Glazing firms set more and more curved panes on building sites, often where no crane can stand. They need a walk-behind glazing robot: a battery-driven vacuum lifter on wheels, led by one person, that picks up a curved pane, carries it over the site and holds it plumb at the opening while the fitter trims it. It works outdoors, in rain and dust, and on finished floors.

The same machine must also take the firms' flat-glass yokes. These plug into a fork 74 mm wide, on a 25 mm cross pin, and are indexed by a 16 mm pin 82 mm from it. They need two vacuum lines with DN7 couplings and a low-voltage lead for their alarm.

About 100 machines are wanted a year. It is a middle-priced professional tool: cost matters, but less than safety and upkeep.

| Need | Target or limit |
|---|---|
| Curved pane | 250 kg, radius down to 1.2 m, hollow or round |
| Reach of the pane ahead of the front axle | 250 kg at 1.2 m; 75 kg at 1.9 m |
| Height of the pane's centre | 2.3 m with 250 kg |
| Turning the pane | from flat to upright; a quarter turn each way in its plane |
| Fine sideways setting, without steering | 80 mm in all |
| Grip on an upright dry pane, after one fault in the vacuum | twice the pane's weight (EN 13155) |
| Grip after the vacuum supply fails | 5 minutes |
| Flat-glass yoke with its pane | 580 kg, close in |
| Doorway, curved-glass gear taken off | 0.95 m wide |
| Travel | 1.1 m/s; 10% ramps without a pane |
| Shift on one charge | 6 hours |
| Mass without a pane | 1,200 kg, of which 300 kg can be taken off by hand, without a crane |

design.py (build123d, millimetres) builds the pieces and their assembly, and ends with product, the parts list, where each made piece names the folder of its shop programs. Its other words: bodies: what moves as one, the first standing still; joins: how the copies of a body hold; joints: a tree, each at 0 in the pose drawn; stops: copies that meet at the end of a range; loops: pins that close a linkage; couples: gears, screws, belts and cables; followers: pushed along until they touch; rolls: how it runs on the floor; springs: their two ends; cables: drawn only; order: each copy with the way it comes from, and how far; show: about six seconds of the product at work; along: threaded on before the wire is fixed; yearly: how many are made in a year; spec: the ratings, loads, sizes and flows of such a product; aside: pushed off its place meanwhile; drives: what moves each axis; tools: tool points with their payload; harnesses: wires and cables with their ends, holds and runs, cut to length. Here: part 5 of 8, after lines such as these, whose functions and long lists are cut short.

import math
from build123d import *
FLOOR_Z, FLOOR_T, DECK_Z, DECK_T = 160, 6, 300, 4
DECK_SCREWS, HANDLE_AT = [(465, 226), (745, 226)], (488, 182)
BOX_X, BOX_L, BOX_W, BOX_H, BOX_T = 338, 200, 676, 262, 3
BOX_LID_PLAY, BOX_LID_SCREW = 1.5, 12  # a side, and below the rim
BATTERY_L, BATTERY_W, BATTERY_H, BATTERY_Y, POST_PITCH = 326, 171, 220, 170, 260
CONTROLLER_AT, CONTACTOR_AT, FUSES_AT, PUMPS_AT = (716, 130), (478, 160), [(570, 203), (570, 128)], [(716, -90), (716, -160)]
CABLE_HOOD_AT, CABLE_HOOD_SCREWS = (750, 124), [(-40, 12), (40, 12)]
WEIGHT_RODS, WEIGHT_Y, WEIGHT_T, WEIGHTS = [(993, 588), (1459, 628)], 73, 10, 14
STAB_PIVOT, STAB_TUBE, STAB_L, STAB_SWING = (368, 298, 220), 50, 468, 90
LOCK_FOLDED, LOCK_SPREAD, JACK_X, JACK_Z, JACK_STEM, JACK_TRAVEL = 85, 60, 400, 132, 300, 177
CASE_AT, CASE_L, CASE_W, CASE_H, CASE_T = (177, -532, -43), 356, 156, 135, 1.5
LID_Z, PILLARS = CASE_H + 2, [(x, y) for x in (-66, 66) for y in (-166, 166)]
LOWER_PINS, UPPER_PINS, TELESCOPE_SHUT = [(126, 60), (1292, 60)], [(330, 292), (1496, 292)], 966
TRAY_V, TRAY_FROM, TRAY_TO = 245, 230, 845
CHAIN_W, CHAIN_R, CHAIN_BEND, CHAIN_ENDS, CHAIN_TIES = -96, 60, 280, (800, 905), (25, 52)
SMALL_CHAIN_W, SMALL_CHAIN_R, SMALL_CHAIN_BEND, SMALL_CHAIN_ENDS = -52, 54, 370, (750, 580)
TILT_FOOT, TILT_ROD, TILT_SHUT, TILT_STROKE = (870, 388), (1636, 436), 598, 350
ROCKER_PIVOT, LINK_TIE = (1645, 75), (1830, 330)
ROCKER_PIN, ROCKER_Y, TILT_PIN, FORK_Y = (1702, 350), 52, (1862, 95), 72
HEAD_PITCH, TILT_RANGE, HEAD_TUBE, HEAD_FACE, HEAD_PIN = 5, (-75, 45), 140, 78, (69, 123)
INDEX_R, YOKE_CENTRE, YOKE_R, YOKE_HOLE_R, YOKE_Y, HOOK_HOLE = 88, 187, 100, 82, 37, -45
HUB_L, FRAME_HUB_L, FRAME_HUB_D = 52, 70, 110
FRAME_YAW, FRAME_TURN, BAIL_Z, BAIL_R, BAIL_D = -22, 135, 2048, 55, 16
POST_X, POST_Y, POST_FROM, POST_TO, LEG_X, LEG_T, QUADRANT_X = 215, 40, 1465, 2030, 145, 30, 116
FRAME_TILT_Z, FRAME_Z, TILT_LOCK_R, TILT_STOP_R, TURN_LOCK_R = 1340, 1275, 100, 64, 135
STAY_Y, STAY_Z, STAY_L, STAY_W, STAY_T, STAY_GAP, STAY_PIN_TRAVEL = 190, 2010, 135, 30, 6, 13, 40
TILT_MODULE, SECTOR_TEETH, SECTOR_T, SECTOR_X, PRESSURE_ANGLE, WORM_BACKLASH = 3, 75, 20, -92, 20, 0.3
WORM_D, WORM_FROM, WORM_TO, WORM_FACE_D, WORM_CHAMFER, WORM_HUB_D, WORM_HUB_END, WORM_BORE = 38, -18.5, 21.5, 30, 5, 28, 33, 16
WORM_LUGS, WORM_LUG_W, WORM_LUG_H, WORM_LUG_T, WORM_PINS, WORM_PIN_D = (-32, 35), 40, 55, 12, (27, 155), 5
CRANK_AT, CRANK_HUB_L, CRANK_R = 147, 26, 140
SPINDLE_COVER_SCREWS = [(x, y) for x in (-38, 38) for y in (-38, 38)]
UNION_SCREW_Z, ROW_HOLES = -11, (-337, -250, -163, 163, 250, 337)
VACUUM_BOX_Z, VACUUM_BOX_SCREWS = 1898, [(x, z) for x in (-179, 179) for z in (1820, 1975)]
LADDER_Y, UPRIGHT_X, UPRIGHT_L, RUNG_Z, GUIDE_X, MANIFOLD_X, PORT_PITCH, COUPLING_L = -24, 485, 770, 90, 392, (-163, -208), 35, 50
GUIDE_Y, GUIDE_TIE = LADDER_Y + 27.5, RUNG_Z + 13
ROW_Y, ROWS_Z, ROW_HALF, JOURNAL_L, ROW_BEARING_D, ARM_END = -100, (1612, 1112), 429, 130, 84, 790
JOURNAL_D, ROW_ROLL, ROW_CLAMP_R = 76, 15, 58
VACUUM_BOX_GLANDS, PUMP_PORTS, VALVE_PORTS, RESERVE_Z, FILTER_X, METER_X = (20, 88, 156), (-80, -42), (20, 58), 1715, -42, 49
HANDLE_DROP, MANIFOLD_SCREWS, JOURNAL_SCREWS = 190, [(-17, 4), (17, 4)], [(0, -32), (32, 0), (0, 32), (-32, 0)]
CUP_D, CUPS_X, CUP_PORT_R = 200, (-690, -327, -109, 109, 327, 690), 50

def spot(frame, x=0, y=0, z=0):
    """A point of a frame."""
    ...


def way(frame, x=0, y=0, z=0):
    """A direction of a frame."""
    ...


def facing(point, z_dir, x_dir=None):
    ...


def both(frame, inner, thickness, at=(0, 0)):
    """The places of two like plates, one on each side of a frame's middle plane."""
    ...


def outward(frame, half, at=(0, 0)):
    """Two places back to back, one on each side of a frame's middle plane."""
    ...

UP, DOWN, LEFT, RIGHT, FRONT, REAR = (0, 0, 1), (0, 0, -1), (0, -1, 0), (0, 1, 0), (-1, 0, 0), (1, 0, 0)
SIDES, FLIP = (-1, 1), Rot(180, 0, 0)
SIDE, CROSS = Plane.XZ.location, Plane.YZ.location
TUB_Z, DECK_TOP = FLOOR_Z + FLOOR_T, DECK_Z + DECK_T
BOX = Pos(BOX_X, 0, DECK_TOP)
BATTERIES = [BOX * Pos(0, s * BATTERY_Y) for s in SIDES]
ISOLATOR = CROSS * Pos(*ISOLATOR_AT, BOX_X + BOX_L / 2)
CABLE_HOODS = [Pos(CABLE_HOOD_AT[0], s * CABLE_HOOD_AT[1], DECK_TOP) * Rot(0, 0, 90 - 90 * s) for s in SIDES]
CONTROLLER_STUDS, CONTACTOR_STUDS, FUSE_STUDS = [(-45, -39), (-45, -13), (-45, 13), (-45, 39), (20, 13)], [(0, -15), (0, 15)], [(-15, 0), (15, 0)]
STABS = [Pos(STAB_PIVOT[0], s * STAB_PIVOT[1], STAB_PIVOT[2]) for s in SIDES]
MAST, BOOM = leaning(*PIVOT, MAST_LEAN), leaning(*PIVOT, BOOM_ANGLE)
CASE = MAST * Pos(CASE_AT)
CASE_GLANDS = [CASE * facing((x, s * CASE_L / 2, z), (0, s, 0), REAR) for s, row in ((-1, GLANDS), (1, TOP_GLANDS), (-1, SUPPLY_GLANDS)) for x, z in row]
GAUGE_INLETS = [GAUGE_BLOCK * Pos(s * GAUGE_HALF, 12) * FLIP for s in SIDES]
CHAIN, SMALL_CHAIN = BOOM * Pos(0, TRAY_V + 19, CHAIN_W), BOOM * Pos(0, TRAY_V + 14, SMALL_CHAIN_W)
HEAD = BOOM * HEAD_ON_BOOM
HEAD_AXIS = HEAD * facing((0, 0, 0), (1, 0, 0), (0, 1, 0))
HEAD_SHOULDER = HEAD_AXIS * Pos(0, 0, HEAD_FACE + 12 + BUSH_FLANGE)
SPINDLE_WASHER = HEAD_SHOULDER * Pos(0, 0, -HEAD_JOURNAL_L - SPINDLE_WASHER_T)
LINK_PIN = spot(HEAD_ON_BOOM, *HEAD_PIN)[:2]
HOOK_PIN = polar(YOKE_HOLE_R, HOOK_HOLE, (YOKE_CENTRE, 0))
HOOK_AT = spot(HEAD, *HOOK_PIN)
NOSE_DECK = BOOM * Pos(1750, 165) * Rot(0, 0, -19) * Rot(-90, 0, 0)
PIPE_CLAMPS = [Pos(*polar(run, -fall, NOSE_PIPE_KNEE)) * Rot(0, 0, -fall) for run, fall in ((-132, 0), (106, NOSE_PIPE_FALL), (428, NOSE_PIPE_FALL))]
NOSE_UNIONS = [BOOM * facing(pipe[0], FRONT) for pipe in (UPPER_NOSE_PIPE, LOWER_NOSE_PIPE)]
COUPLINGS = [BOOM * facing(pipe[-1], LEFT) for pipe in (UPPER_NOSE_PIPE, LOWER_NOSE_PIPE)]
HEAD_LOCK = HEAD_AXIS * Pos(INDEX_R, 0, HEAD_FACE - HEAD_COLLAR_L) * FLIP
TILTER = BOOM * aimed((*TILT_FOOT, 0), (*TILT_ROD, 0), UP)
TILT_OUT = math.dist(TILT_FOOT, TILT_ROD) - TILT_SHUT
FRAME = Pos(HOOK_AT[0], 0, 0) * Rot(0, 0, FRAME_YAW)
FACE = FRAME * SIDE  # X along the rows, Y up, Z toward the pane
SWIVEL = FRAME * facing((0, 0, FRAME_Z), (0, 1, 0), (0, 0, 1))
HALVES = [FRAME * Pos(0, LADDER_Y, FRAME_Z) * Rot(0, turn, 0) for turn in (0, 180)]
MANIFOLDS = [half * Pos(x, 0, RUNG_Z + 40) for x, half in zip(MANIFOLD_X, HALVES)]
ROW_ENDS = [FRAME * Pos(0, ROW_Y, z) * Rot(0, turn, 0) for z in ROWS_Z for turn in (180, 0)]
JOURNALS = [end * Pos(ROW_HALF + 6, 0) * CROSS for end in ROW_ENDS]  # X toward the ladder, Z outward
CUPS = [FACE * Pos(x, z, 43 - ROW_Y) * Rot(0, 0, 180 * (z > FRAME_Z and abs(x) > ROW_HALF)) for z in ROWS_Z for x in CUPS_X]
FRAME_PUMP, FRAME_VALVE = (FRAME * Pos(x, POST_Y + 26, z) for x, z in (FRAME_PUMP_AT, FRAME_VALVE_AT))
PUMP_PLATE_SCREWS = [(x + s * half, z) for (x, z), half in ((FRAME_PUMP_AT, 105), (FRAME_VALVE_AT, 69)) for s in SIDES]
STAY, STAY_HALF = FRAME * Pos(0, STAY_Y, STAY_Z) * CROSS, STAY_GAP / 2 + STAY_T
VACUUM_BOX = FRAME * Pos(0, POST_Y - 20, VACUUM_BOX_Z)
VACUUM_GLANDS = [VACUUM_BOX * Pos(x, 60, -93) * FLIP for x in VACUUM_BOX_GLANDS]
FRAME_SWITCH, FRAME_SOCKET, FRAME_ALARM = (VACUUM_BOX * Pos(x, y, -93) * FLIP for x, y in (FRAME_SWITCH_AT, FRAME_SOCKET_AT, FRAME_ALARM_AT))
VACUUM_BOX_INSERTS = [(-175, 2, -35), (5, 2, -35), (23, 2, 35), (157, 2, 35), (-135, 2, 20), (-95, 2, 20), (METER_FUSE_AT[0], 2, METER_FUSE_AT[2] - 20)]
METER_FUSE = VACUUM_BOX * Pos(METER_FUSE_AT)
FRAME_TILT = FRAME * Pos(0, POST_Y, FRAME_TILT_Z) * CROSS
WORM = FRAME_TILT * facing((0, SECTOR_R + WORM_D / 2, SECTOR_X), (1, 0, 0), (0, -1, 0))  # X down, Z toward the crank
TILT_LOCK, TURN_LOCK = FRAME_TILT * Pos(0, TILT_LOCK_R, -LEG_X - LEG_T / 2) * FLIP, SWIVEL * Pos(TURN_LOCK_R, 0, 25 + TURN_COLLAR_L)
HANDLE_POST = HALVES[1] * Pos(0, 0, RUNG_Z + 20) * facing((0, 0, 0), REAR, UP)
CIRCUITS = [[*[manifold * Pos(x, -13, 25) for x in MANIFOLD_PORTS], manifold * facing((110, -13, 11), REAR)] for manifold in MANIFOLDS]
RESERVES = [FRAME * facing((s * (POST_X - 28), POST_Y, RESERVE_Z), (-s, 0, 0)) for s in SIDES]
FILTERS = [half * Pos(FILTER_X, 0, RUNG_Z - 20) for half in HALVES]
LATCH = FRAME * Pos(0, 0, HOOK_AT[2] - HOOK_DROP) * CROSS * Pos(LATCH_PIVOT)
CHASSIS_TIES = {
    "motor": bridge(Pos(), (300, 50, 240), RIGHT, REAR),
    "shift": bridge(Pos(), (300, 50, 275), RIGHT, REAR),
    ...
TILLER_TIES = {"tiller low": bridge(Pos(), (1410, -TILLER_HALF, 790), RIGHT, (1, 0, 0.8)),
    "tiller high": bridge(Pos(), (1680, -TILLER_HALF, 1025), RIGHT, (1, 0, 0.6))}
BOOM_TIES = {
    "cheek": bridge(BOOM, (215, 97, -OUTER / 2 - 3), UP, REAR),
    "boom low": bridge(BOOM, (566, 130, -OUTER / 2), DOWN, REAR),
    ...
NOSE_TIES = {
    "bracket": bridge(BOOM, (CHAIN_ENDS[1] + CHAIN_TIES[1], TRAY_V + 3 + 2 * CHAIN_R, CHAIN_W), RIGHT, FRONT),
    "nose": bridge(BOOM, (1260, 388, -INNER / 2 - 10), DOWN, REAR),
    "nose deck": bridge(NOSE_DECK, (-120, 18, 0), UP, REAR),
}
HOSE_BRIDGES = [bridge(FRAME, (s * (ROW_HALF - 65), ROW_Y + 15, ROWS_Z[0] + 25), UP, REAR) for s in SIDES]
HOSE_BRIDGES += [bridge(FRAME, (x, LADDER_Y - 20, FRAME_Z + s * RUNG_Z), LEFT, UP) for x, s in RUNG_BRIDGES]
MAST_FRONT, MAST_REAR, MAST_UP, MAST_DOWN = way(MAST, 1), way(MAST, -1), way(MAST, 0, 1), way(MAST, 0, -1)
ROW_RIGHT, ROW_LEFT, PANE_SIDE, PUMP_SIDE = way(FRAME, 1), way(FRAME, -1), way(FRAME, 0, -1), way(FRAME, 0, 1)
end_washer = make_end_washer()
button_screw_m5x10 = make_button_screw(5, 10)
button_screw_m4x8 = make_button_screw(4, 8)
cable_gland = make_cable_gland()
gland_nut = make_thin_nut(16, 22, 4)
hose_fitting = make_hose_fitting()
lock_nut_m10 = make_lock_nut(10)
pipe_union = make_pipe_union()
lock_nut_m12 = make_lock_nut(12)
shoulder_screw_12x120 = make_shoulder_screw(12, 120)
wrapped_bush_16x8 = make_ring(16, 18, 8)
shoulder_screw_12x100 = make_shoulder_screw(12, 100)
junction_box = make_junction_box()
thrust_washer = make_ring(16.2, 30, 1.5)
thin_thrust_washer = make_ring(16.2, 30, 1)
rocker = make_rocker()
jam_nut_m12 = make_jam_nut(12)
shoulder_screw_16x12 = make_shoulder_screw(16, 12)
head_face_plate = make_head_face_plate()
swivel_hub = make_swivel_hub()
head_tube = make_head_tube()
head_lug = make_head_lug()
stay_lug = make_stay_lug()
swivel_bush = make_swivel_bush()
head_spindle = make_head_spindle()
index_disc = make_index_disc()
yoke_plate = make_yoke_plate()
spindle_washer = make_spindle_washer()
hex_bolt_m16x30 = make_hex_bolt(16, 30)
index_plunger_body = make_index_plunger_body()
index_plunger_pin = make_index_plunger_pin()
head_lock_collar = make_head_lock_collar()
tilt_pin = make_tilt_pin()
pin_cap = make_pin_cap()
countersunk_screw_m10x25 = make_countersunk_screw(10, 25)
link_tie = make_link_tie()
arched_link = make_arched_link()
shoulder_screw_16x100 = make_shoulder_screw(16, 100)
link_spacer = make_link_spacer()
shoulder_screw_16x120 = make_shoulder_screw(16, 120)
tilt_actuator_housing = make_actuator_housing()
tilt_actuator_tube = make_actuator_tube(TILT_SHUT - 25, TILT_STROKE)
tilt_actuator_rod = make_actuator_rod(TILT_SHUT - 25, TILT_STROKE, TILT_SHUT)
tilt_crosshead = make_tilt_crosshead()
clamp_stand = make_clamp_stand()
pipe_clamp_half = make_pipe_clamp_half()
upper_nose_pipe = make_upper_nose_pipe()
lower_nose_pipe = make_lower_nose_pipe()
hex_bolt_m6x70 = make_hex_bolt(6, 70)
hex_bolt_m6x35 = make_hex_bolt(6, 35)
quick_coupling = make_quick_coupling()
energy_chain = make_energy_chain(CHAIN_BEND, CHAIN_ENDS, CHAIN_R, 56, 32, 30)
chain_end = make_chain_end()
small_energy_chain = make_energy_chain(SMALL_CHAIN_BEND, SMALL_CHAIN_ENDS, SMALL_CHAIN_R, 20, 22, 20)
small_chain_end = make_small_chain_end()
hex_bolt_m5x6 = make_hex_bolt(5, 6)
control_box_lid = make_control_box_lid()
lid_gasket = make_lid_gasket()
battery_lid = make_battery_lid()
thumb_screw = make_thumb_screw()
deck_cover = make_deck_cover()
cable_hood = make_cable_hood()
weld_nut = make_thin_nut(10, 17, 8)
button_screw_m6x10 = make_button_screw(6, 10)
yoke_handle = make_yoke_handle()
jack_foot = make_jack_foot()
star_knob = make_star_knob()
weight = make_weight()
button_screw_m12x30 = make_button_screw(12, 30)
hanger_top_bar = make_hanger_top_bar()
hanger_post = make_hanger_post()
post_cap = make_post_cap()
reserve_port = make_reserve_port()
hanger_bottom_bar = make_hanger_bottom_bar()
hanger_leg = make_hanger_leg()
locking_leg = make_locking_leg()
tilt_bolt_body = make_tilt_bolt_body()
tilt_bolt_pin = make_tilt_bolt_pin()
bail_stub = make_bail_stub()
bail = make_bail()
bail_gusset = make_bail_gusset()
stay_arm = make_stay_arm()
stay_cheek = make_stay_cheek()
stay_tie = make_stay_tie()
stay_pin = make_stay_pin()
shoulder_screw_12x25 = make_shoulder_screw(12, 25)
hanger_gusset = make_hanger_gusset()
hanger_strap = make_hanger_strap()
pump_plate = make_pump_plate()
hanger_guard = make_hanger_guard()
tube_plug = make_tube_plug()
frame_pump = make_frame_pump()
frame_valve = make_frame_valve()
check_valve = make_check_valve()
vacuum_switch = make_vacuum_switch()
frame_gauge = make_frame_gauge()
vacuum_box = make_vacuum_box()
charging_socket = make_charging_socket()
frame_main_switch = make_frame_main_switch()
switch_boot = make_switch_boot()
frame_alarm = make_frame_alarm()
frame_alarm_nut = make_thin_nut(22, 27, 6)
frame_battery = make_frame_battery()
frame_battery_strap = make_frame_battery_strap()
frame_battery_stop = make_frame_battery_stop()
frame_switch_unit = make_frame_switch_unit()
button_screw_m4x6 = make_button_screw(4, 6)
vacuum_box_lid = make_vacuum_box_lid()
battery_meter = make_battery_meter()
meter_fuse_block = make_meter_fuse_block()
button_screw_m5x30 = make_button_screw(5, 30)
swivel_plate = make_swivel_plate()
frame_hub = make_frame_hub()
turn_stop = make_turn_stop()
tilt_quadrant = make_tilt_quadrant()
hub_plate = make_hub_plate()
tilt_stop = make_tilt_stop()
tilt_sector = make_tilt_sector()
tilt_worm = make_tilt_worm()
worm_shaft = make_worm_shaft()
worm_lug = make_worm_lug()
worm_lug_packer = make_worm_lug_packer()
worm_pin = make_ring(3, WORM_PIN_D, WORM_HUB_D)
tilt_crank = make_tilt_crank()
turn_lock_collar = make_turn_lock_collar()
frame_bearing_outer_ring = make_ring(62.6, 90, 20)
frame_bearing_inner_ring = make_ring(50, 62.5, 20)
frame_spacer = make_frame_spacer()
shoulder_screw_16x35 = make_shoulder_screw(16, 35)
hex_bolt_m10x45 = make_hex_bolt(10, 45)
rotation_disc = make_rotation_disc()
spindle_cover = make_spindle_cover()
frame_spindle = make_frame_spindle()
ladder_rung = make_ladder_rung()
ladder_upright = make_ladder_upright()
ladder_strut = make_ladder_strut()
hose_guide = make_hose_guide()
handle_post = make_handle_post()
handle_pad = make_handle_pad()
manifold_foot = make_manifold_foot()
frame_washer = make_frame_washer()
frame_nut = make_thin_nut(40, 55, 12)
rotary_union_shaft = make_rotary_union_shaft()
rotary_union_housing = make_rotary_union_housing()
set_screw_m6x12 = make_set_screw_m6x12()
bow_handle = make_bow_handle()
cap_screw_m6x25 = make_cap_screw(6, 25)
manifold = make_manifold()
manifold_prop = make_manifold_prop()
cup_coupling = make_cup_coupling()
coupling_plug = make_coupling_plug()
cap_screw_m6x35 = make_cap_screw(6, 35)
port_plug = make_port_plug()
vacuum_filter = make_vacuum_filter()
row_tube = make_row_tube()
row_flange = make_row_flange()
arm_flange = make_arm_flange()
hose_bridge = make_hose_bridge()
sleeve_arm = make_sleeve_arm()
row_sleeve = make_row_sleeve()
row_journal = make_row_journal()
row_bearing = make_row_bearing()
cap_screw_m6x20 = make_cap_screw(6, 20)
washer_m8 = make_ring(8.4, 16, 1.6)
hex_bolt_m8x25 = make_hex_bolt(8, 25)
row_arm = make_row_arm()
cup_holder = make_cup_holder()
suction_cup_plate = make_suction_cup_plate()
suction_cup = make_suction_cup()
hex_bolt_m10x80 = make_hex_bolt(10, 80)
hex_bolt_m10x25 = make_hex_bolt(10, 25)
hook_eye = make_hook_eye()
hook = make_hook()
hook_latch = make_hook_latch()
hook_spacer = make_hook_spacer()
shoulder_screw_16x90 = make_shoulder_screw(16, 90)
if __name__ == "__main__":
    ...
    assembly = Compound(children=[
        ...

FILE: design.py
        BOOM * Pos(*UPPER_PINS[1], -50) * FLIP * shoulder_screw_12x100,  # Shoulder screw 12x100-1
        BOOM * Pos(*UPPER_PINS[1], 50) * lock_nut_m10,  # Lock nut M10-6
        NOSE_DECK * junction_box,  # Junction box-1
        *[NOSE_DECK * Pos(s * 34, 0, 4) * button_screw_m5x10 for s in SIDES],  # Button screw M5x10
        *[place * thin_thrust_washer for place in outward(BOOM, ROCKER_Y - 1.1, ROCKER_PIVOT)],  # Thin thrust washer
        *[place * rocker for place in both(BOOM, ROCKER_Y, 8)],  # Rocker
        *[place * jam_nut_m12 for place in outward(BOOM, ROCKER_Y + 8, ROCKER_PIVOT)],  # Jam nut M12
        *[place * FLIP * shoulder_screw_16x12 for place in outward(BOOM, 40, ROCKER_PIVOT)],  # Shoulder screw 16x12
        HEAD_AXIS * Pos(0, 0, HEAD_FACE) * head_face_plate,  # Head face plate-1
        HEAD_AXIS * Pos(0, 0, HEAD_FACE + 12 - HUB_L) * swivel_hub,  # Swivel hub-1
        HEAD * head_tube,  # Head tube-1
        *[place * head_lug for place in both(HEAD, 31, 10)],  # Head lug
        HEAD * stay_lug,  # Stay lug-1
        *[place * wrapped_bush_16x8 for place in both(HEAD, 32, 8, HEAD_PIN)],  # Wrapped bush 16x8
        *[place * swivel_bush for place in outward(HEAD_AXIS * Pos(0, 0, HEAD_FACE + 12 - HUB_L / 2), HUB_L / 2)],  # Swivel bush
        HEAD_SHOULDER * head_spindle,  # Head spindle-1
        HEAD_SHOULDER * index_disc,  # Index disc-1
        *[place * yoke_plate for place in both(HEAD, YOKE_Y, 8)],  # Yoke plate
        SPINDLE_WASHER * spindle_washer,  # Spindle washer-1
        SPINDLE_WASHER * FLIP * hex_bolt_m16x30,  # Hex bolt M16x30-1
        HEAD_LOCK * FLIP * head_lock_collar,  # Head lock collar-1
        HEAD_LOCK * index_plunger_body,  # Index plunger body-1
        HEAD_LOCK * index_plunger_pin,  # Index plunger pin-1
        HEAD * tilt_pin,  # Tilt pin-1
        *[place * pin_cap for place in outward(HEAD, FORK_Y + 20.3)],  # Pin cap
        *[place * countersunk_screw_m10x25 for place in outward(HEAD, FORK_Y + 28.3)],  # Countersunk screw M10x25
        BOOM * Pos(*LINK_TIE, -42) * Rot(0, -90, 0) * link_tie,  # Link tie-1
        *[place * arched_link for place in both(BOOM, 42, 8)],  # Arched link
        *[place * wrapped_bush_16x8 for place in both(BOOM, 42, 8, ROCKER_PIN)],  # Wrapped bush 16x8
        BOOM * Pos(*LINK_PIN, -50) * FLIP * shoulder_screw_16x100,  # Shoulder screw 16x100-1
        BOOM * Pos(*LINK_PIN, 50) * lock_nut_m12,  # Lock nut M12-2
        *[place * thrust_washer for place in outward(BOOM, 50.4, ROCKER_PIN)],  # Thrust washer
        BOOM * Pos(*ROCKER_PIN, -41.8) * link_spacer,  # Link spacer-1
        BOOM * Pos(*ROCKER_PIN, -60) * FLIP * shoulder_screw_16x120,  # Shoulder screw 16x120-1
        BOOM * Pos(*ROCKER_PIN, 60) * lock_nut_m12,  # Lock nut M12-3
        TILTER * tilt_actuator_housing,  # Tilt actuator housing-1
        TILTER * tilt_actuator_tube,  # Tilt actuator tube-1
        TILTER * Pos(TILT_OUT, 0) * tilt_actuator_rod,  # Tilt actuator rod-1
        TILTER * Pos(TILT_SHUT + TILT_OUT, 0) * Rot(0, 90, 0) * tilt_crosshead,  # Tilt crosshead-1
        BOOM * Pos(*TILT_ROD, -60) * FLIP * shoulder_screw_12x120,  # Shoulder screw 12x120-2
        BOOM * Pos(*TILT_ROD, 60) * lock_nut_m10,  # Lock nut M10-7
        BOOM * Pos(*TILT_FOOT, -50) * FLIP * shoulder_screw_12x100,  # Shoulder screw 12x100-2
        BOOM * Pos(*TILT_FOOT, 50) * lock_nut_m10,  # Lock nut M10-8
        *[BOOM * place * Pos(0, 0, CHAIN_W + 14) * clamp_stand for place in PIPE_CLAMPS[:2]],  # Clamp stand
        *[BOOM * place * Pos(0, 0, CHAIN_W) * pipe_clamp_half for place in PIPE_CLAMPS],  # Pipe clamp half
        BOOM * upper_nose_pipe,  # Upper nose pipe-1
        BOOM * lower_nose_pipe,  # Lower nose pipe-1
        *[BOOM * place * Pos(0, 0, CHAIN_W) * FLIP * pipe_clamp_half for place in PIPE_CLAMPS],  # Pipe clamp half
        *[BOOM * place * Pos(0, 0, CHAIN_W - 14) * FLIP * hex_bolt_m6x70 for place in PIPE_CLAMPS[:2]],  # Hex bolt M6x70
        BOOM * PIPE_CLAMPS[2] * Pos(0, 0, CHAIN_W - 14) * FLIP * hex_bolt_m6x35,  # Hex bolt M6x35-1

        *[place * pipe_union for place in NOSE_UNIONS],  # Pipe union
        *[place * quick_coupling for place in COUPLINGS],  # Quick coupling
        CHAIN * energy_chain,  # Energy chain-1
        CHAIN * Pos(CHAIN_ENDS[1], 2 * CHAIN_R) * chain_end,  # Chain end-1
        *[CHAIN * Pos(CHAIN_ENDS[1] + 14, 2 * CHAIN_R - 12, s * 20) * Rot(-90, 0, 0) * button_screw_m5x10 for s in SIDES],  # Button screw M5x10
        SMALL_CHAIN * small_energy_chain,  # Small energy chain-1
        SMALL_CHAIN * Pos(SMALL_CHAIN_ENDS[1], 2 * SMALL_CHAIN_R) * small_chain_end,  # Small chain end-1
        SMALL_CHAIN * Pos(SMALL_CHAIN_ENDS[1] + 17, 2 * SMALL_CHAIN_R - 19) * CROSS * button_screw_m5x10,  # Button screw M5x10-25
        *[BOOM * Pos(ends[0] - 12, TRAY_V, w) * SIDE * hex_bolt_m5x6 for ends, w in ((CHAIN_ENDS, CHAIN_W), (SMALL_CHAIN_ENDS, SMALL_CHAIN_W))],  # Hex bolt M5x6
        CASE * Pos(0, 0, LID_Z) * control_box_lid,  # Control box lid-1
        CASE * Pos(0, 0, LID_Z) * lid_gasket,  # Lid gasket-1
        *[CASE * Pos(*at, LID_Z + CASE_T) * button_screw_m4x8 for at in PILLARS],  # Button screw M4x8
        BOX * Pos(0, 0, BOX_H + 2.1) * FLIP * battery_lid,  # Battery lid-1
        *[place * thumb_screw for place in outward(BOX * CROSS, BOX_L / 2, (0, BOX_H - BOX_LID_SCREW))],  # Thumb screw
        Pos(0, 0, DECK_TOP) * FLIP * deck_cover,  # Deck cover-1
        Pos(HANDLE_AT[0], -HANDLE_AT[1], DECK_Z) * FLIP * weld_nut,  # Weld nut-1
        Pos(0, 0, DECK_Z) * deck_cover,  # Deck cover-2
        Pos(HANDLE_AT[0], HANDLE_AT[1], DECK_Z) * FLIP * weld_nut,  # Weld nut-2
        *[Pos(x, s * y, DECK_TOP) * button_screw_m6x10 for s in SIDES for x, y in DECK_SCREWS],  # Button screw M6x10
        *[Pos(HANDLE_AT[0], s * HANDLE_AT[1], DECK_TOP) * yoke_handle for s in SIDES],  # Yoke handle
        *[place * cable_hood for place in CABLE_HOODS],  # Cable hood
        *[place * Pos(*at, 2) * button_screw_m5x10 for place in CABLE_HOODS for at in CABLE_HOOD_SCREWS],  # Button screw M5x10
        *[stab * Pos(JACK_X, 0, JACK_Z - STAB_PIVOT[2]) * jack_foot for stab in STABS],  # Jack foot
        *[stab * Pos(JACK_X, 0, JACK_Z - STAB_PIVOT[2] + JACK_STEM - 8) * star_knob for stab in STABS],  # Star knob
        *[place * weight for k in range(WEIGHTS) for place in both(SIDE, WEIGHT_Y + k * WEIGHT_T, WEIGHT_T)],  # Weight
        *[place * end_washer for at in WEIGHT_RODS for place in outward(SIDE, WEIGHT_Y + WEIGHTS * WEIGHT_T, at)],  # End washer
        *[place * button_screw_m12x30 for at in WEIGHT_RODS for place in outward(SIDE, WEIGHT_Y + WEIGHTS * WEIGHT_T + 5, at)],  # Button screw M12x30
        FRAME * Pos(0, POST_Y, BAIL_Z - 53) * hanger_top_bar,  # Hanger top bar-1
        *[FRAME * Pos(s * POST_X, POST_Y, POST_FROM) * Rot(0, 0, 90 - 90 * s) * Rot(0, -90, 0) * hanger_post for s in SIDES],  # Hanger post
        *[FRAME * Pos(s * POST_X, POST_Y, z) * post_cap for s in SIDES for z in (POST_FROM - 2, POST_TO)],  # Post cap
        *[place * FLIP * reserve_port for place in RESERVES],  # Reserve port
        FRAME * Pos(0, POST_Y, FRAME_TILT_Z + 172) * hanger_bottom_bar,  # Hanger bottom bar-1
        FRAME * Pos(-LEG_X, POST_Y, FRAME_TILT_Z) * Rot(0, -90, 0) * locking_leg,  # Locking leg-1
        FRAME * Pos(LEG_X, POST_Y, FRAME_TILT_Z) * Rot(0, -90, 0) * hanger_leg,  # Hanger leg-1
        *[FRAME * Pos(s * BAIL_R, 0, BAIL_Z - 18) * Rot(0, 0, 90) * bail_stub for s in SIDES],  # Bail stub
        FRAME * Pos(0, 0, BAIL_Z) * bail,  # Bail-1
        *[FRAME * Pos(s * BAIL_R, 0, BAIL_Z - 3) * CROSS * bail_gusset for s in SIDES],  # Bail gusset
        *[place * hanger_gusset for place in [FACE * Pos(0, 0, 24 - POST_Y) * Rot(0, 180, 0), FACE * Pos(0, 0, 20 - POST_Y)]],  # Hanger gusset
        FACE * Pos(0, 0, 20 - POST_Y) * hanger_strap,  # Hanger strap-1
        FACE * Pos(0, 0, -POST_Y - 26) * pump_plate,  # Pump plate-1
        *[FACE * Pos(0, POST_TO + 6, -POST_Y - 62) * Rot(0, turn, 0) * hanger_guard for turn in (180, 0)],  # Hanger guard
        *[FACE * Pos(s * BAIL_R, BAIL_Z - 18, 22) * tube_plug for s in SIDES],  # Tube plug
        *[place * hose_fitting for place in RESERVES],  # Hose fitting
        FRAME_PUMP * frame_pump,  # Frame pump-1
        FRAME_VALVE * frame_valve,  # Frame valve-1
        *[FACE * Pos(*at, -POST_Y - 30) * FLIP * button_screw_m5x10 for at in PUMP_PLATE_SCREWS],  # Button screw M5x10
        *[FRAME_PUMP * Pos(x, 36, 75) * check_valve for x in PUMP_PORTS],  # Check valve
        *[FRAME_VALVE * Pos(s * 34, VALVE_PORTS[0], 70) * vacuum_switch for s in SIDES],  # Vacuum switch
        *[FRAME_VALVE * Pos(s * 34, VALVE_PORTS[1], 70) * frame_gauge for s in SIDES],  # Frame gauge
        VACUUM_BOX * vacuum_box,  # Vacuum box-1
        *[FACE * Pos(*at, 24 - POST_Y) * button_screw_m6x10 for at in VACUUM_BOX_SCREWS],  # Button screw M6x10
        *[place * cable_gland for place in VACUUM_GLANDS],  # Cable gland
        FRAME_SOCKET * charging_socket,  # Charging socket-1
        *[place * Pos(0, 0, -4) * FLIP * gland_nut for place in (*VACUUM_GLANDS, FRAME_SOCKET)],  # Gland nut
        FRAME_SWITCH * frame_main_switch,  # Frame main switch-1
        FRAME_SWITCH * switch_boot,  # Switch boot-1
        FRAME_ALARM * frame_alarm,  # Frame alarm-1
        FRAME_ALARM * Pos(0, 0, -4) * FLIP * frame_alarm_nut,  # Frame alarm nut-1
        VACUUM_BOX * Pos(-85, 6, -89) * frame_battery,  # Frame battery-1
        VACUUM_BOX * Pos(-85, 6, -35) * frame_battery_strap,  # Frame battery strap-1
        VACUUM_BOX * Pos(-115, 6, 5) * frame_battery_stop,  # Frame battery stop-1
        VACUUM_BOX * Pos(90, 6, 0) * frame_switch_unit,  # Frame switch unit-1
        METER_FUSE * meter_fuse_block,  # Meter fuse block-1
        *[VACUUM_BOX * Pos(x, 6 + seat, z) * Rot(-90, 0, 0) * button_screw_m4x6 for x, seat, z in VACUUM_BOX_INSERTS],  # Button screw M4x6
        VACUUM_BOX * vacuum_box_lid,  # Vacuum box lid-1
        VACUUM_BOX * Pos(METER_X, 127) * battery_meter,  # Battery meter-1
        *[VACUUM_BOX * Pos(x, 125, z - VACUUM_BOX_Z) * Rot(-90, 0, 0) * button_screw_m5x30 for x, z in VACUUM_BOX_SCREWS],  # Button screw M5x30
        SWIVEL * Pos(0, 0, 15) * swivel_plate,  # Swivel plate-1
        SWIVEL * Pos(0, 0, 9 + FRAME_HUB_L / 2) * frame_hub,  # Frame hub-1
        SWIVEL * Pos(0, 0, 7) * turn_stop,  # Turn stop-1
        *[place * tilt_quadrant for place in both(FRAME_TILT, QUADRANT_X, 10)],  # Tilt quadrant
        SWIVEL * Pos(0, 0, FRAME_HUB_L - 3) * hub_plate,  # Hub plate-1
        *[FACE * Pos(s * (QUADRANT_X + 20), FRAME_TILT_Z + 88, 20 - POST_Y) * tilt_stop for s in SIDES],  # Tilt stop
        *[SWIVEL * Pos(0, 0, z) * frame_bearing_outer_ring for z in (9, FRAME_HUB_L - 11)],  # Frame bearing outer ring
        *[SWIVEL * Pos(0, 0, z) * frame_bearing_inner_ring for z in (9, FRAME_HUB_L - 11)],  # Frame bearing inner ring
        SWIVEL * Pos(0, 0, 29) * frame_spacer,  # Frame spacer-1
        *[place * shoulder_screw_16x35 for place in outward(FRAME_TILT, QUADRANT_X + 45)],  # Shoulder screw 16x35
        *[place * FLIP * jam_nut_m12 for place in outward(FRAME_TILT, QUADRANT_X)],  # Jam nut M12
        *[place * hex_bolt_m10x45 for place in outward(FRAME_TILT, LEG_X + LEG_T / 2, (0, TILT_STOP_R))],  # Hex bolt M10x45
        TILT_LOCK * tilt_bolt_body,  # Tilt bolt body-1
        TILT_LOCK * tilt_bolt_pin,  # Tilt bolt pin-1
        TURN_LOCK * FLIP * turn_lock_collar,  # Turn lock collar-1
        TURN_LOCK * index_plunger_body,  # Index plunger body-2
        TURN_LOCK * index_plunger_pin,  # Index plunger pin-2
        SWIVEL * rotation_disc,  # Rotation disc-1
        SWIVEL * frame_spindle,  # Frame spindle-1
        SWIVEL * Pos(0, 0, 6) * Rot(0, 0, 180) * turn_stop,  # Turn stop-2
        *[half * Pos(0, 0, RUNG_Z) * ladder_rung for half in HALVES],  # Ladder rung
        *[half * Pos(UPRIGHT_X, 0) * Rot(0, 90, 0) * ladder_upright for half in HALVES],  # Ladder upright
        HALVES[0] * Pos(-270, 4) * Rot(0, 90, 0) * ladder_strut,  # Ladder strut-1
        *[half * Pos(GUIDE_X, GUIDE_Y - LADDER_Y) * Rot(0, 90, 0) * hose_guide for half in HALVES],  # Hose guide
        HANDLE_POST * handle_post,  # Handle post-1
        HANDLE_POST * Pos(HANDLE_DROP, 0, 20) * handle_pad,  # Handle pad-1
        *[place * Pos(0, 0, -20) * manifold_foot for place in MANIFOLDS],  # Manifold foot
        *[place * Pos(0, -20) * SIDE * manifold_prop for place in MANIFOLDS],  # Manifold prop
        SWIVEL * Pos(0, 0, -6) * spindle_cover,  # Spindle cover-1
        *[SWIVEL * Pos(*at, -6) * FLIP * button_screw_m5x10 for at in SPINDLE_COVER_SCREWS],  # Button screw M5x10
        SWIVEL * Pos(0, 0, FRAME_HUB_L + 9) * frame_washer,  # Frame washer-1
        SWIVEL * Pos(0, 0, FRAME_HUB_L + 15) * frame_nut,  # Frame nut-1
        SWIVEL * rotary_union_shaft,  # Rotary union shaft-1
        SWIVEL * Pos(0, 0, FRAME_HUB_L + 40) * rotary_union_housing,  # Rotary union housing-1
        SWIVEL * Pos(0, 24.5, UNION_SCREW_Z) * Rot(-90, 0, 0) * set_screw_m6x12,  # Set screw M6x12-1
        HANDLE_POST * Pos(HANDLE_DROP, 0, 28) * bow_handle,  # Bow handle-1
        *[HANDLE_POST * Pos(HANDLE_DROP + s * 60, 0, 46) * cap_screw_m6x25 for s in SIDES],  # Cap screw M6x25
        *[place * manifold for place in MANIFOLDS],  # Manifold
        *[place * Pos(*at, 25) * cap_screw_m6x35 for place in MANIFOLDS for at in MANIFOLD_SCREWS],  # Cap screw M6x35
        *[circuit[6] * hose_fitting for circuit in CIRCUITS],  # Hose fitting
        *[place * cup_coupling for circuit in CIRCUITS for place in circuit[:6]],  # Cup coupling
        *[place * coupling_plug for circuit in CIRCUITS for place in circuit[:6]],  # Coupling plug
        *[place * facing((-110, -13, 11), FRONT) * port_plug for place in MANIFOLDS],  # Port plug
        *[place * vacuum_filter for place in FILTERS],  # Vacuum filter
        *[FRAME * Pos(0, ROW_Y, z) * row_tube for z in ROWS_Z],  # Row tube
        *[place * Pos(0, 0, -6) * row_flange for place in JOURNALS],  # Row flange
        *[place * hose_bridge for place in HOSE_BRIDGES],  # Hose bridge
        *[place * row_journal for place in JOURNALS],  # Row journal
        *[place * row_bearing for place in JOURNALS],  # Row bearing
        *[place * sleeve_arm for place in JOURNALS],  # Sleeve arm
        *[end * Pos(UPRIGHT_X, LADDER_Y - ROW_Y) * Plane.ZX.location * row_sleeve for end in ROW_ENDS],  # Row sleeve
        *[end * Pos(UPRIGHT_X + 30, LADDER_Y - ROW_Y) * CROSS * weld_nut for end in ROW_ENDS],  # Weld nut
        *[end * row_arm for end in ROW_ENDS],  # Row arm
        *[place * Pos(0, 0, JOURNAL_L) * arm_flange for place in JOURNALS],  # Arm flange
        *[place * Pos(*at, -6) * FLIP * cap_screw_m6x20 for place in JOURNALS for at in JOURNAL_SCREWS],  # Cap screw M6x20
        *[place * Pos(*at, JOURNAL_L + 6) * cap_screw_m6x20 for place in JOURNALS for at in JOURNAL_SCREWS],  # Cap screw M6x20
        *[place * Pos(ROW_CLAMP_R, 0, -6) * FLIP * washer_m8 for place in JOURNALS],  # Washer M8
        *[place * Pos(ROW_CLAMP_R, 0, -7.6) * FLIP * hex_bolt_m8x25 for place in JOURNALS],  # Hex bolt M8x25
        *[place * Pos(0, 0, -18) * cup_holder for place in CUPS],  # Cup holder
        *[place * suction_cup_plate for place in CUPS],  # Suction cup plate
        *[place * suction_cup for place in CUPS],  # Suction cup
        *[place * Pos(0, 0, -68) * FLIP * hex_bolt_m10x80 for place in CUPS],  # Hex bolt M10x80
        *[end * Pos(UPRIGHT_X + 38, LADDER_Y - ROW_Y) * CROSS * hex_bolt_m10x25 for end in ROW_ENDS],  # Hex bolt M10x25
        STAY * stay_arm,  # Stay arm-1
        *[place * stay_cheek for place in both(STAY, STAY_GAP / 2, STAY_T)],  # Stay cheek
        STAY * Pos(0, -STAY_W / 2 - 0.3) * Rot(0, 0, -90) * stay_tie,  # Stay tie-1
        STAY * Pos(0, 0, -STAY_HALF) * FLIP * shoulder_screw_12x25,  # Shoulder screw 12x25-1
        STAY * Pos(0, 0, STAY_HALF) * lock_nut_m10,  # Lock nut M10-9
        STAY * Pos(0, -STAY_L, -STAY_HALF) * FLIP * stay_pin,  # Stay pin-1
        FRAME_TILT * Pos(0, 0, SECTOR_X) * tilt_sector,  # Tilt sector-1
        *[WORM * Pos(0, 0, z) * worm_lug for z in WORM_LUGS],  # Worm lug
        WORM * worm_lug_packer,  # Worm lug packer-1
        *[WORM * Pos(0, 0, z) * wrapped_bush_16x8 for z in (WORM_LUGS[0], WORM_LUGS[1] + WORM_LUG_T - 8)],  # Wrapped bush 16x8
        *[WORM * Pos(0, 0, z) * thrust_washer for z in (WORM_FROM - 1.5, WORM_HUB_END)],  # Thrust washer
        WORM * tilt_worm,  # Tilt worm-1
        WORM * worm_shaft,  # Worm shaft-1
        WORM * Pos(0, 0, CRANK_AT) * tilt_crank,  # Tilt crank-1
        *[WORM * Pos(0, WORM_HUB_D / 2, z) * SIDE * worm_pin for z in WORM_PINS],  # Worm pin
        Pos(HOOK_AT) * hook_eye,  # Hook eye-1
        Pos(HOOK_AT) * Rot(0, 0, FRAME_YAW) * hook,  # Hook-1
        LATCH * hook_latch,  # Hook latch-1
        *[place * hook_spacer for place in outward(HEAD, 10.3, HOOK_PIN)],  # Hook spacer
        HEAD * Pos(*HOOK_PIN, -YOKE_Y - 8) * FLIP * shoulder_screw_16x90,  # Shoulder screw 16x90-1
        HEAD * Pos(*HOOK_PIN, YOKE_Y + 8) * lock_nut_m12,  # Lock nut M12-4
    ])


def thread(d, pitch, start, end, at=(0, 0), male=True, axis="z"):
    """A thread along the piece's z or y, through a point of the other two axes."""
    ends = [[at[0], at[1], t] if axis == "z" else [at[0], t, at[1]] for t in (start, end)]
    return {"male": male, "d": d, "pitch": pitch, "from": ends[0], "to": ends[1]}


def made(folder, material, finish, **more):
    return {"folder": folder, "material": material, "finish": finish, **more}


def bought(name, material, finish, grams, threads=()):
    return {"bought": name, "material": material, "finish": finish, "grams": grams, "threads": list(threads)}


def copies(name, first, last):
    return [f"{name}-{k}" for k in range(first, last + 1)]


def joint(name, kind, on, moves, at, axis, span=None, **more):
    return {"name": name, "type": kind, "on": on, "moves": moves, "at": at, "axis": axis, **({"range": span} if span else {}), **more}


def put(names, *moves):
    """A step of the assembly; its moves are direction and distance in turn, from the piece's place outward."""
    if len(moves) > 2:
        return {"put": names, "path": [tuple(Vector(along) * far) for along, far in zip(moves[::2], moves[1::2])]}
    return {"put": names, **dict(zip(("from", "travel"), moves))}


def row_copies(row):
    """What rolls with the upper row (0) or the lower one (1)."""
    counts = {"Row tube": 1, "Row flange": 2, "Row journal": 2, "Arm flange": 2, "Row arm": 2, "Cap screw M6x20": 8, "Cup holder": 6,
        "Suction cup plate": 6, "Suction cup": 6, "Hex bolt M10x80": 6}
    arm_screws = copies("Cap screw M6x20", 8 * row + 17, 8 * row + 24)
    return [copy for name, n in counts.items() for copy in copies(name, n * row + 1, n * row + n)] + arm_screws


def row_steps(row):
    """A row is built on the bench from its middle outward, with its bearings and sleeves on it."""
    ends, first, last = ((2 * row + 1, ROW_LEFT, ROW_RIGHT), (2 * row + 2, ROW_RIGHT, ROW_LEFT)), 6 * row + 1, 6 * row + 6
    steps = [put([f"Row tube-{row + 1}"]), *[put([f"Row flange-{k}"], out, 20) for k, out, _ in ends]]
    if row == 0:
        steps.append(put(["Hose bridge-1", "Hose bridge-2"], PANE_SIDE, 60))
    for k, out, back in ends:
        steps += [
            put([f"Row journal-{k}"], out, 20),
            *[put([f"Cap screw M6x20-{n}"], back, 25, way(JOURNALS[k - 1], *Vector(at).normalized()), 60) for n, at in enumerate(JOURNAL_SCREWS, 4 * k - 3)],
            {"group": f"row bearing {k}", "steps": [
                put([f"Row sleeve-{k}"]),
                put([f"Weld nut-{k + 2}"], out, 20),
                put([f"Sleeve arm-{k}"], back, 20),
                put([f"Row bearing-{k}"], PANE_SIDE, 40),
            ]},
            put([f"@row bearing {k}"], out, JOURNAL_L + 20),
            {"group": f"outer cup arm {k}", "steps": [put([f"Row arm-{k}"]), put([f"Arm flange-{k}"], back, 20)]},
            put([f"@outer cup arm {k}"], out, 20),
            put(copies("Cap screw M6x20", 4 * k + 13, 4 * k + 16), out, 30),
            put([f"Washer M8-{k}"], back, 20),
            put([f"Hex bolt M8x25-{k}"], back, 40),
        ]
    return [*steps, put(copies("Cup holder", first, last), PANE_SIDE, 60),
        *[put([f"Suction cup plate-{k}", f"Suction cup-{k}"], PANE_SIDE, 30) for k in range(first, last + 1)],
        put(copies("Hex bolt M10x80", first, last), PUMP_SIDE, 100)]


S235, S355, DC01, C45, FREE = "mild steel S235", "structural steel S355", "steel DC01", "steel C45", "free-cutting steel 11SMnPb30"
INOX, ALU, BRONZE, POM, FR4 = "stainless steel 304", "aluminium 6061-T6", "phosphor bronze", "acetal (POM)", "FR4"
ORANGE, RED, YELLOW, WHITE = "#ee7408 paint", "#cc1f26 paint", "#d9a428 paint", "#deded8 paint"
ZINC, CHROME, BLACK, ANODISED = "zinc steel", "chrome", "black plastic", "#d4d5d6 paint"
TRANSAXLE = "electric transaxle with DC motor 24 V 1200 W, gearing 27:1, differential, spring brake 20 N m, 1200 kg"
WHEEL = "wheel with turf tyre 18 x 6.50-8, 4 x 100"
# Lift and tilt take the motor of 0.43 N m at 3000 rpm with the slow gear train, 50:1, and a lead
# of 4 mm, on ball screws: a trapezoidal one loses more, and would give only 15000 N
LIFT_DRIVE = "electric linear actuator 24 V 7.5 A, 20000 N, 4 mm/s, stroke 500, with ball screw, load brake and potentiometer"
# The telescopes take the middle gear train, 33:1: with dry pads the first stage asks 8.9 kN
TELESCOPE_DRIVE = "electric linear actuator 24 V 7.5 A, 10000 N, 6 mm/s, stroke 700, with load brake and potentiometer"
TILT_DRIVE = "electric linear actuator 24 V 7.5 A, 20000 N, 4 mm/s, stroke 350, with ball screw, load brake and potentiometer"
SHIFT_DRIVE = "electric linear actuator 24 V 7.5 A, 7000 N, 10 mm/s, stroke 100, with load brake and potentiometer"
TILLER_HEAD = "tiller head 24 V with twin throttle and belly switch, IP65"
LIMIT_SWITCH = "plunger limit switch, one make contact 24 V 3 A, pretravel 1 mm, travel 6 mm, IP67"
THRUST_BEARING = "thrust ball bearing 51106, 30 x 47 x 11"
STOP = "compact emergency stop switch for a 22 mm hole, latching, one break contact 24 V 4 A"
ENERGY_CHAIN = "closed energy chain 48 x 23 inside, R 60, with end brackets"
SMALL_ENERGY_CHAIN = "closed energy chain 12 x 13 inside, R 54, with end brackets"
GAUGE = "vacuum gauge 40, back entry G1/8, -1 to 0 bar"
PLUNGER = "index plunger M16x1.5, pin 10, travel 8, no rest position"
TILT_BOLT = "index plunger M24x2, hardened pin 16, travel 20, long grip, no rest position"
HOOK = "swivel lifting hook with pin eye and sprung safety latch, grade 8, 1000 kg"
ENCLOSURE = "polycarbonate enclosure 380 x 186 x 127 with lid and brass inserts, IP66"
FLASHER = "flashing sounder for a 22 mm hole, 12 V 20 mA, 85 dB, IP65"
UNION = "two-passage rotary union for vacuum, push-in ports 8 mm"
FRAME_BEARING = "deep groove ball bearing 6210-2RS, 50 x 90 x 20"
CUP = "vacuum suction cup 200 mm for curved glass, M10, 1500 N"
CUP_COUPLING = "self-closing quick coupling DN7 for vacuum, G1/8, with its plug for 8 mm tube"

# ---- Wiring and hoses
# Rails
#   BAT, 24 V, 90 A: two 12 V 120 Ah batteries in series, through the isolator's breaker to the main contactor. The charger lies on the posts.
#   DRIVE, 24 V, 90 A: from the contactor to the traction controller, which drives the axle's motor (62 A rated, 186 A peak) and its brake,
#   and holds the contactor closed for as long as it has its key.
#   +24V, 40 A: from the contactor's outlet through a strip fuse to the control board's studs, J16 and J17. It feeds the actuators only,
#   of which the controller runs four at most at one time, 30 A, and none while the robot drives at more than half speed.
#   STANDBY, 24 V, 15 A: from the contactor's inlet through a fuse of its own to J7, for the pumps and CONTROL.
#   CONTROL, 24 V, 2 A, and from it LOGIC and +5V, 1 A: made on the board, for the controller, the potentiometers, tiller, pendant and the yoke's socket.
#   ARMED, 24 V: CONTROL through the stop button, J14. It feeds the actuators' relays and the traction controller's key, J11. Without it the
#   relays short the actuators, the contactor drops and takes their supply too, and the brake closes. The pumps go on.
#   STABLE, 24 V: ARMED through the overload switch, J10. Only the two relays that draw the telescopes in work without it.
#   The hanging frame has its own 12 V 7 Ah battery, breaker, main switch and pump relay, and a socket for a plug-in charger.
#   METER, 12 V, 1 A: from the frame's main switch through a fuse of its own, for the thin lead to the battery meter in the lid.
# Travel speed
#   The stop button drops the brake without a ramp, so the board caps SPEED, J11, by the stroke potentiometers: 1.3 m/s only with the boom
#   level or lower and both stages drawn in, and a creep of 0.3 m/s in every other pose, or if a potentiometer's signal is lost.
#   Without STABLE it ramps SPEED to nothing in a second; the key stays on, since dropping the brake would pitch an overloaded robot.
# Load moment
#   The overload switch guards against tipping only, so the board guards the lift by its two shunts, LEFT_AMPS and RIGHT_AMPS. It cuts both
#   lifts off when either draws more than its rated 7.5 A for half a second; then only drawing the telescopes in works, and after that lowering.
#   Whenever the boom rises, the two currents and the stroke potentiometers give it the load, and it stops lift and telescopes before a pose
#   in which that load would put more than 20 kN on a rod. A load that it has not yet weighed counts as the robot's full 580 kg.
# Head pitch
#   While the boom moves, the board runs the tilt against it by the stroke potentiometers, so that a pane held by the stay remains plumb.
#   Hook and stay carry more the further a pane leans back, and the tilt is strong enough to overload them. So, unless a yoke is plugged in,
#   the board stops tilt and lift before the head points more than 10 degrees above level, with the pane 5 degrees back; tilting down stays free.
#   A yoke holds YOKE, J12, low and flashes it for its alarm. A steady high, as with the hook or a broken wire, sets the limit.
#   Under a full yoke the board keeps the boom at 30 degrees or lower: further up, the tilt's arm gets too short with the head down.
# Drivers and inputs
#   Left lift K1, K2, J1; right lift K3, K4, J2; side shift K5, K6, J3; lower telescope K7, K8, J4; upper telescope K9, K10, J5;
#   tilt K11, K12, J6; each with a 10 A fuse, and its stroke potentiometer in the same cable. Shunts in the lifts' feeds see that both share the load.
#   Pumps K13, J8; throttle and belly switch J9; overload switch J10; yoke's presence and vacuum alarm J12; pendant J13.


def end(copy, by, frame, at, out, **more):
    return {"on": copy, "by": by, "at": spot(frame, *at), "out": way(frame, *out), **more}


def plug(ref):
    return {"board": "Control board-1", "ref": ref, "fitted_in_place": True, "keyed": "labelled, and too short to reach another socket"}


def board_stud(ref):
    return {"board": "Control board-1", "ref": ref, "by": "ring M5", "out": MAST_DOWN, "fitted_in_place": True}


def stud(copy, d, centre, place, high, out):
    return end(copy, f"ring M{d}", Pos(*centre, TUB_Z), (*place, high), out, row=UP)


def post(battery, side, out, stacked=0):
    return end(f"Hex bolt M8x12-{2 * battery + 1 + (side > 0)}" if stacked else f"Battery-{battery + 1}", "ring M8", BATTERIES[battery],
        (0, side * POST_PITCH / 2, BATTERY_H + 3 + stacked), out, row=UP)


def actuator_plug(copy, frame, **more):
    return end(copy, "Deutsch 6", frame, (253, 62, 0), REAR, row=way(frame, y=1), after=WIRED_AFTER, **more)


def fitting(number):
    return end(f"Hose fitting-{number}", "fitting", [*GAUGE_INLETS, *RESERVES, CIRCUITS[0][6], CIRCUITS[1][6]][number - 1], (0, 0, 21), UP)


def gland(number):
    place = (CASE_GLANDS + VACUUM_GLANDS)[number - 1]
    return {"by": f"Cable gland-{number}", "at": spot(place, z=7), "along": way(place, z=1)}


def tie(name, bundle=6.5):
    bridges = {**CHASSIS_TIES, **TILLER_TIES, **BOOM_TIES, **NOSE_TIES}
    return {"tie": f"Tie bridge-{list(bridges).index(name) + 1}", "at": spot(bridges[name], y=8.2 + bundle / 2), "along": way(bridges[name], 1),
            **({"after": WIRED_AFTER} if name in NOSE_TIES else {})}


def led(frame, *points):
    return [list(spot(frame, *point)) for point in points]


def cable(kind, cores, start="a", stop="b", d=6.5):
    """Cores are (net, pin at the start, colour, amps); they reach the other end in this order."""
    return {"kind": kind, "d": d, "from": start, "to": stop,
            "cores": [[net, str(pin), str(k), colour, amps] for k, (net, pin, colour, amps) in enumerate(cores, 1)]}


def actuator_cable(name, pins, *ends):
    cores = [(f"{name}_A", "brown 1 mm2", 7.5), (f"{name}_B", "blue 1 mm2", 7.5), ("+5V", "red", 0.01), (f"{name}_POS", "yellow", 0.01),
        ("GND", "black", 0.01)]
    return cable("5x0.34 chain cable", [(net, pin, colour, amps) for pin, (net, colour, amps) in zip(pins, cores)], *ends)


def line(name, a, b, via, holds=None, **what):
    """A harness without branches, from end a to end b."""
    return {"name": name, "ends": {"a": a, "b": b}, "holds": holds or {}, "runs": [["a", *via, "b"]], "after": WIRED_AFTER, **what}


def power_lead(name, net, a, b, via, size="35 mm2 flex red", amps=85):
    return line(name, a, b, via, wires=[[net, "a.1", "b.1", size, amps]])


def hose(name, a, b, via, colour="black", d=8, **more):
    return line(name, a, b, via, cables=[{"kind": f"{colour} PU hose", "d": d, "from": "a", "to": "b"}], **more)


def vacuum_switch_cable(name):
    return cable("grey 3x0.75 cable", [(f"{name}_LOW", 1, "red", 0.1), (f"{name}_ALARM", 2, "white", 0.1), ("0V", 3, "black", 0.1)])


def cup_hose(number):
    """The cups alternate between the circuits like the squares of a chessboard, so that either circuit alone holds the pane about its middle."""
    circuit, (port, *steps), via, holds = sum(divmod(number - 1, 6)) % 2, CUP_WAYS[number - 1], [], {}
    for step in steps:
        if isinstance(step, dict):
            holds[f"tie {len(holds) + 1}"] = step
            via.append(f"tie {len(holds)}")
        else:
            via += led(FRAME, step) if isinstance(step, tuple) else [step]
    cup = end(f"Suction cup plate-{number}", "fitting", CUPS[number - 1], (0, -CUP_PORT_R, -10), DOWN)
    coupling = end(f"Coupling plug-{6 * circuit + port + 1}", "fitting", CIRCUITS[circuit][port], (0, 0, COUPLING_L), UP)
    return hose(f"Cup {number}", coupling, cup, via, CIRCUIT_COLOURS[circuit], holds=holds, after=FRAME_HOSED_AFTER)


def ladder_tie(copy, x, y, z=0, along=UP):
    return {"tie": copy, "at": spot(FRAME, x, y, FRAME_Z + z), "along": along}


def bridge_tie(number):
    return {"tie": f"Hose bridge-{number}", "at": spot(HOSE_BRIDGES[number - 1], y=16.2), "along": way(HOSE_BRIDGES[number - 1], 1)}


WORLD, WIRED_AFTER, FRAME_WIRED_AFTER, FRAME_HOSED_AFTER = Pos(), "Hex bolt M5x6-2", "Button screw M4x6-4", "Hex bolt M10x25-4"
CIRCUIT_COLOURS, ROWS = ("blue", "red"), ("upper row", "lower row")
# For each cup its port on its circuit's manifold, and its hose's lengths, points and ties. Those of the lower row hang in loops.
CUP_WAYS = [
    (0, 250, (-280, -58, 1610), bridge_tie(1), 360, (-UPRIGHT_X, ROW_Y, 1668), (-620, -80, 1675)),
    (5, 630, (70, -58, 1045), (-130, -60, 1050), (-200, -60, 1140), bridge_tie(3), 325, (-230, -58, 1480), (-305, -55, 1550)),
    (3, 190, (-138, -46, 1520), (-116, -46, 1555)),
    (1, 430, (298, -50, 1035), (345, -60, 1090), bridge_tie(4), 400, (310, -58, 1470), (150, -58, 1545)),
    (4, 515, (-23, -62, 1520), (240, -62, 1550)),
    (0, 465, (340, -50, 1025), (390, -55, 1090), bridge_tie(5), 380, (365, -55, 1470), (295, -45, 1600),
        bridge_tie(2), 360, (UPRIGHT_X, ROW_Y, 1668), (620, -80, 1675)),
    (4, 995, (-14, -52, 952), (-479, -52, 952)),
    (1, 515, (-260, -55, 1520), (-360, -60, 1500), (-400, -60, 1400), bridge_tie(6), 330, (-400, -58, 1080), (-365, -45, 1025), (-332, -65, 1050)),
    (3, 440, (130, -68, 986), (-34, -68, 986)),
    (2, 385, (-210, -15, 1520), (-280, -2, 1490), ladder_tie("Ladder strut-1", -285, -5.8), 730, (-260, -10, 1060), (-150, -60, 975), (10, -75, 975)),
    (2, 275, (246, -60, 999), (302, -60, 999)),
    (5, 890, (40, -52, 1530), (300, -20, 1530), (GUIDE_X, GUIDE_Y, 1390), ladder_tie("Hose guide-1", GUIDE_X, GUIDE_Y + 1.5, -GUIDE_TIE, DOWN),
        590, (452, -68, 986), (615, -68, 986)),
]
CHAIN_RUN = round(sum(CHAIN_ENDS) + sum(CHAIN_TIES) - 2 * CHAIN_BEND + math.pi * CHAIN_R)
SMALL_CHAIN_RUN = round(sum(SMALL_CHAIN_ENDS) + 2 * CHAIN_TIES[0] - 2 * SMALL_CHAIN_BEND + math.pi * SMALL_CHAIN_R)
LOW_PINS, HIGH_PINS = (1, 3, 4, 2, 6), (4, 6, 1, 5, 3)
PENDANT_CORES = [("LOGIC", 1, "red", 0.1), ("BUS_A", 2, "white", 0.01), ("BUS_B", 3, "green", 0.01), ("GND", 4, "black", 0.1)]
TRACTION, COIL = "Traction controller-1", [("COIL", "a.1", "b.1", "0.75 mm2 violet", 0.4), ("COIL_RETURN", "a.2", "b.2", "0.75 mm2 grey", 0.4)]
HARNESSES = [
    power_lead("Battery link", "MIDDLE", post(0, 1, FRONT), post(1, -1, FRONT), [135, [285, 0, 534]], "35 mm2 flex black"),
    power_lead("Battery plus", "BAT", post(1, 1, (1, -1, 0)), end("Isolator-1", "screw", ISOLATOR, (0, 36, 22), RIGHT),
        [235, [400, 238, 532], [438, 230, 531], [466, 230, 500]]),
    power_lead("Battery minus", "GND", post(0, -1, (1, 2, 0)), stud(TRACTION, 6, CONTROLLER_AT, CONTROLLER_STUDS[2], 50, FRONT),
               [920, [385, -150, 535], [385, 40, 535], [438, 80, 531], [480, 80, 490], [484, 74, 300], [505, 85, 255],
                   [600, 143, 228]], "35 mm2 flex black"),
    power_lead("Contactor feed", "BAT", end("Isolator-1", "screw", ISOLATOR, (0, -36, 22), LEFT),
        stud("Contactor-1", 6, CONTACTOR_AT, CONTACTOR_STUDS[0], 62, LEFT),
               [250, [458, 195, 324], [460, 115, 320], [464, 86, 272]]),
    power_lead("Traction feed", "DRIVE", stud("Contactor-1", 6, CONTACTOR_AT, CONTACTOR_STUDS[1], 62, REAR),
        stud(TRACTION, 6, CONTROLLER_AT, CONTROLLER_STUDS[3], 50, FRONT), [180]),
    power_lead("Fuse feed", "DRIVE", stud("Contactor-1", 6, CONTACTOR_AT, CONTACTOR_STUDS[1], 65, (1, 1, 0)),
        stud("Fuse holder-1", 5, FUSES_AT[0], FUSE_STUDS[0], 28, FRONT), [80], "10 mm2 flex red", 30),
    power_lead("Pump fuse feed", "BAT", stud("Contactor-1", 6, CONTACTOR_AT, CONTACTOR_STUDS[0], 65, REAR),
        stud("Pump fuse holder-1", 5, FUSES_AT[1], FUSE_STUDS[0], 28, FRONT), [78], "2.5 mm2 flex red", 6),
    line("Contactor coil", end(TRACTION, "spade 6.3", Pos(CONTROLLER_AT), (-62, 20, 182), FRONT, row=RIGHT, pitch=12),
         end("Contactor-1", "spade 6.3", Pos(CONTACTOR_AT), (22, -10, 182), REAR, row=RIGHT, pitch=12), [135], wires=COIL),
    line("Actuator supply", board_stud("J16"), stud("Fuse holder-1", 5, FUSES_AT[0], FUSE_STUDS[1], 28, REAR),
         [100, "gland", 340, [800, 20, 400], [770, 62, 325], [735, 66, 280], "tie", 230, [615, 110, 272], [625, 190, 245]],
         {"gland": gland(13), "tie": tie("spine")}, wires=[["+24V", "a.1", "b.1", "10 mm2 flex red", 30]]),
    line("Board return", board_stud("J17"), stud(TRACTION, 6, CONTROLLER_AT, CONTROLLER_STUDS[4], 50, LEFT),
         [100, "gland", 350, [775, 20, 400], [748, 60, 325], [738, 85, 250]], {"gland": gland(14)}, wires=[["GND", "a.1", "b.1", "10 mm2 flex black", 36]]),
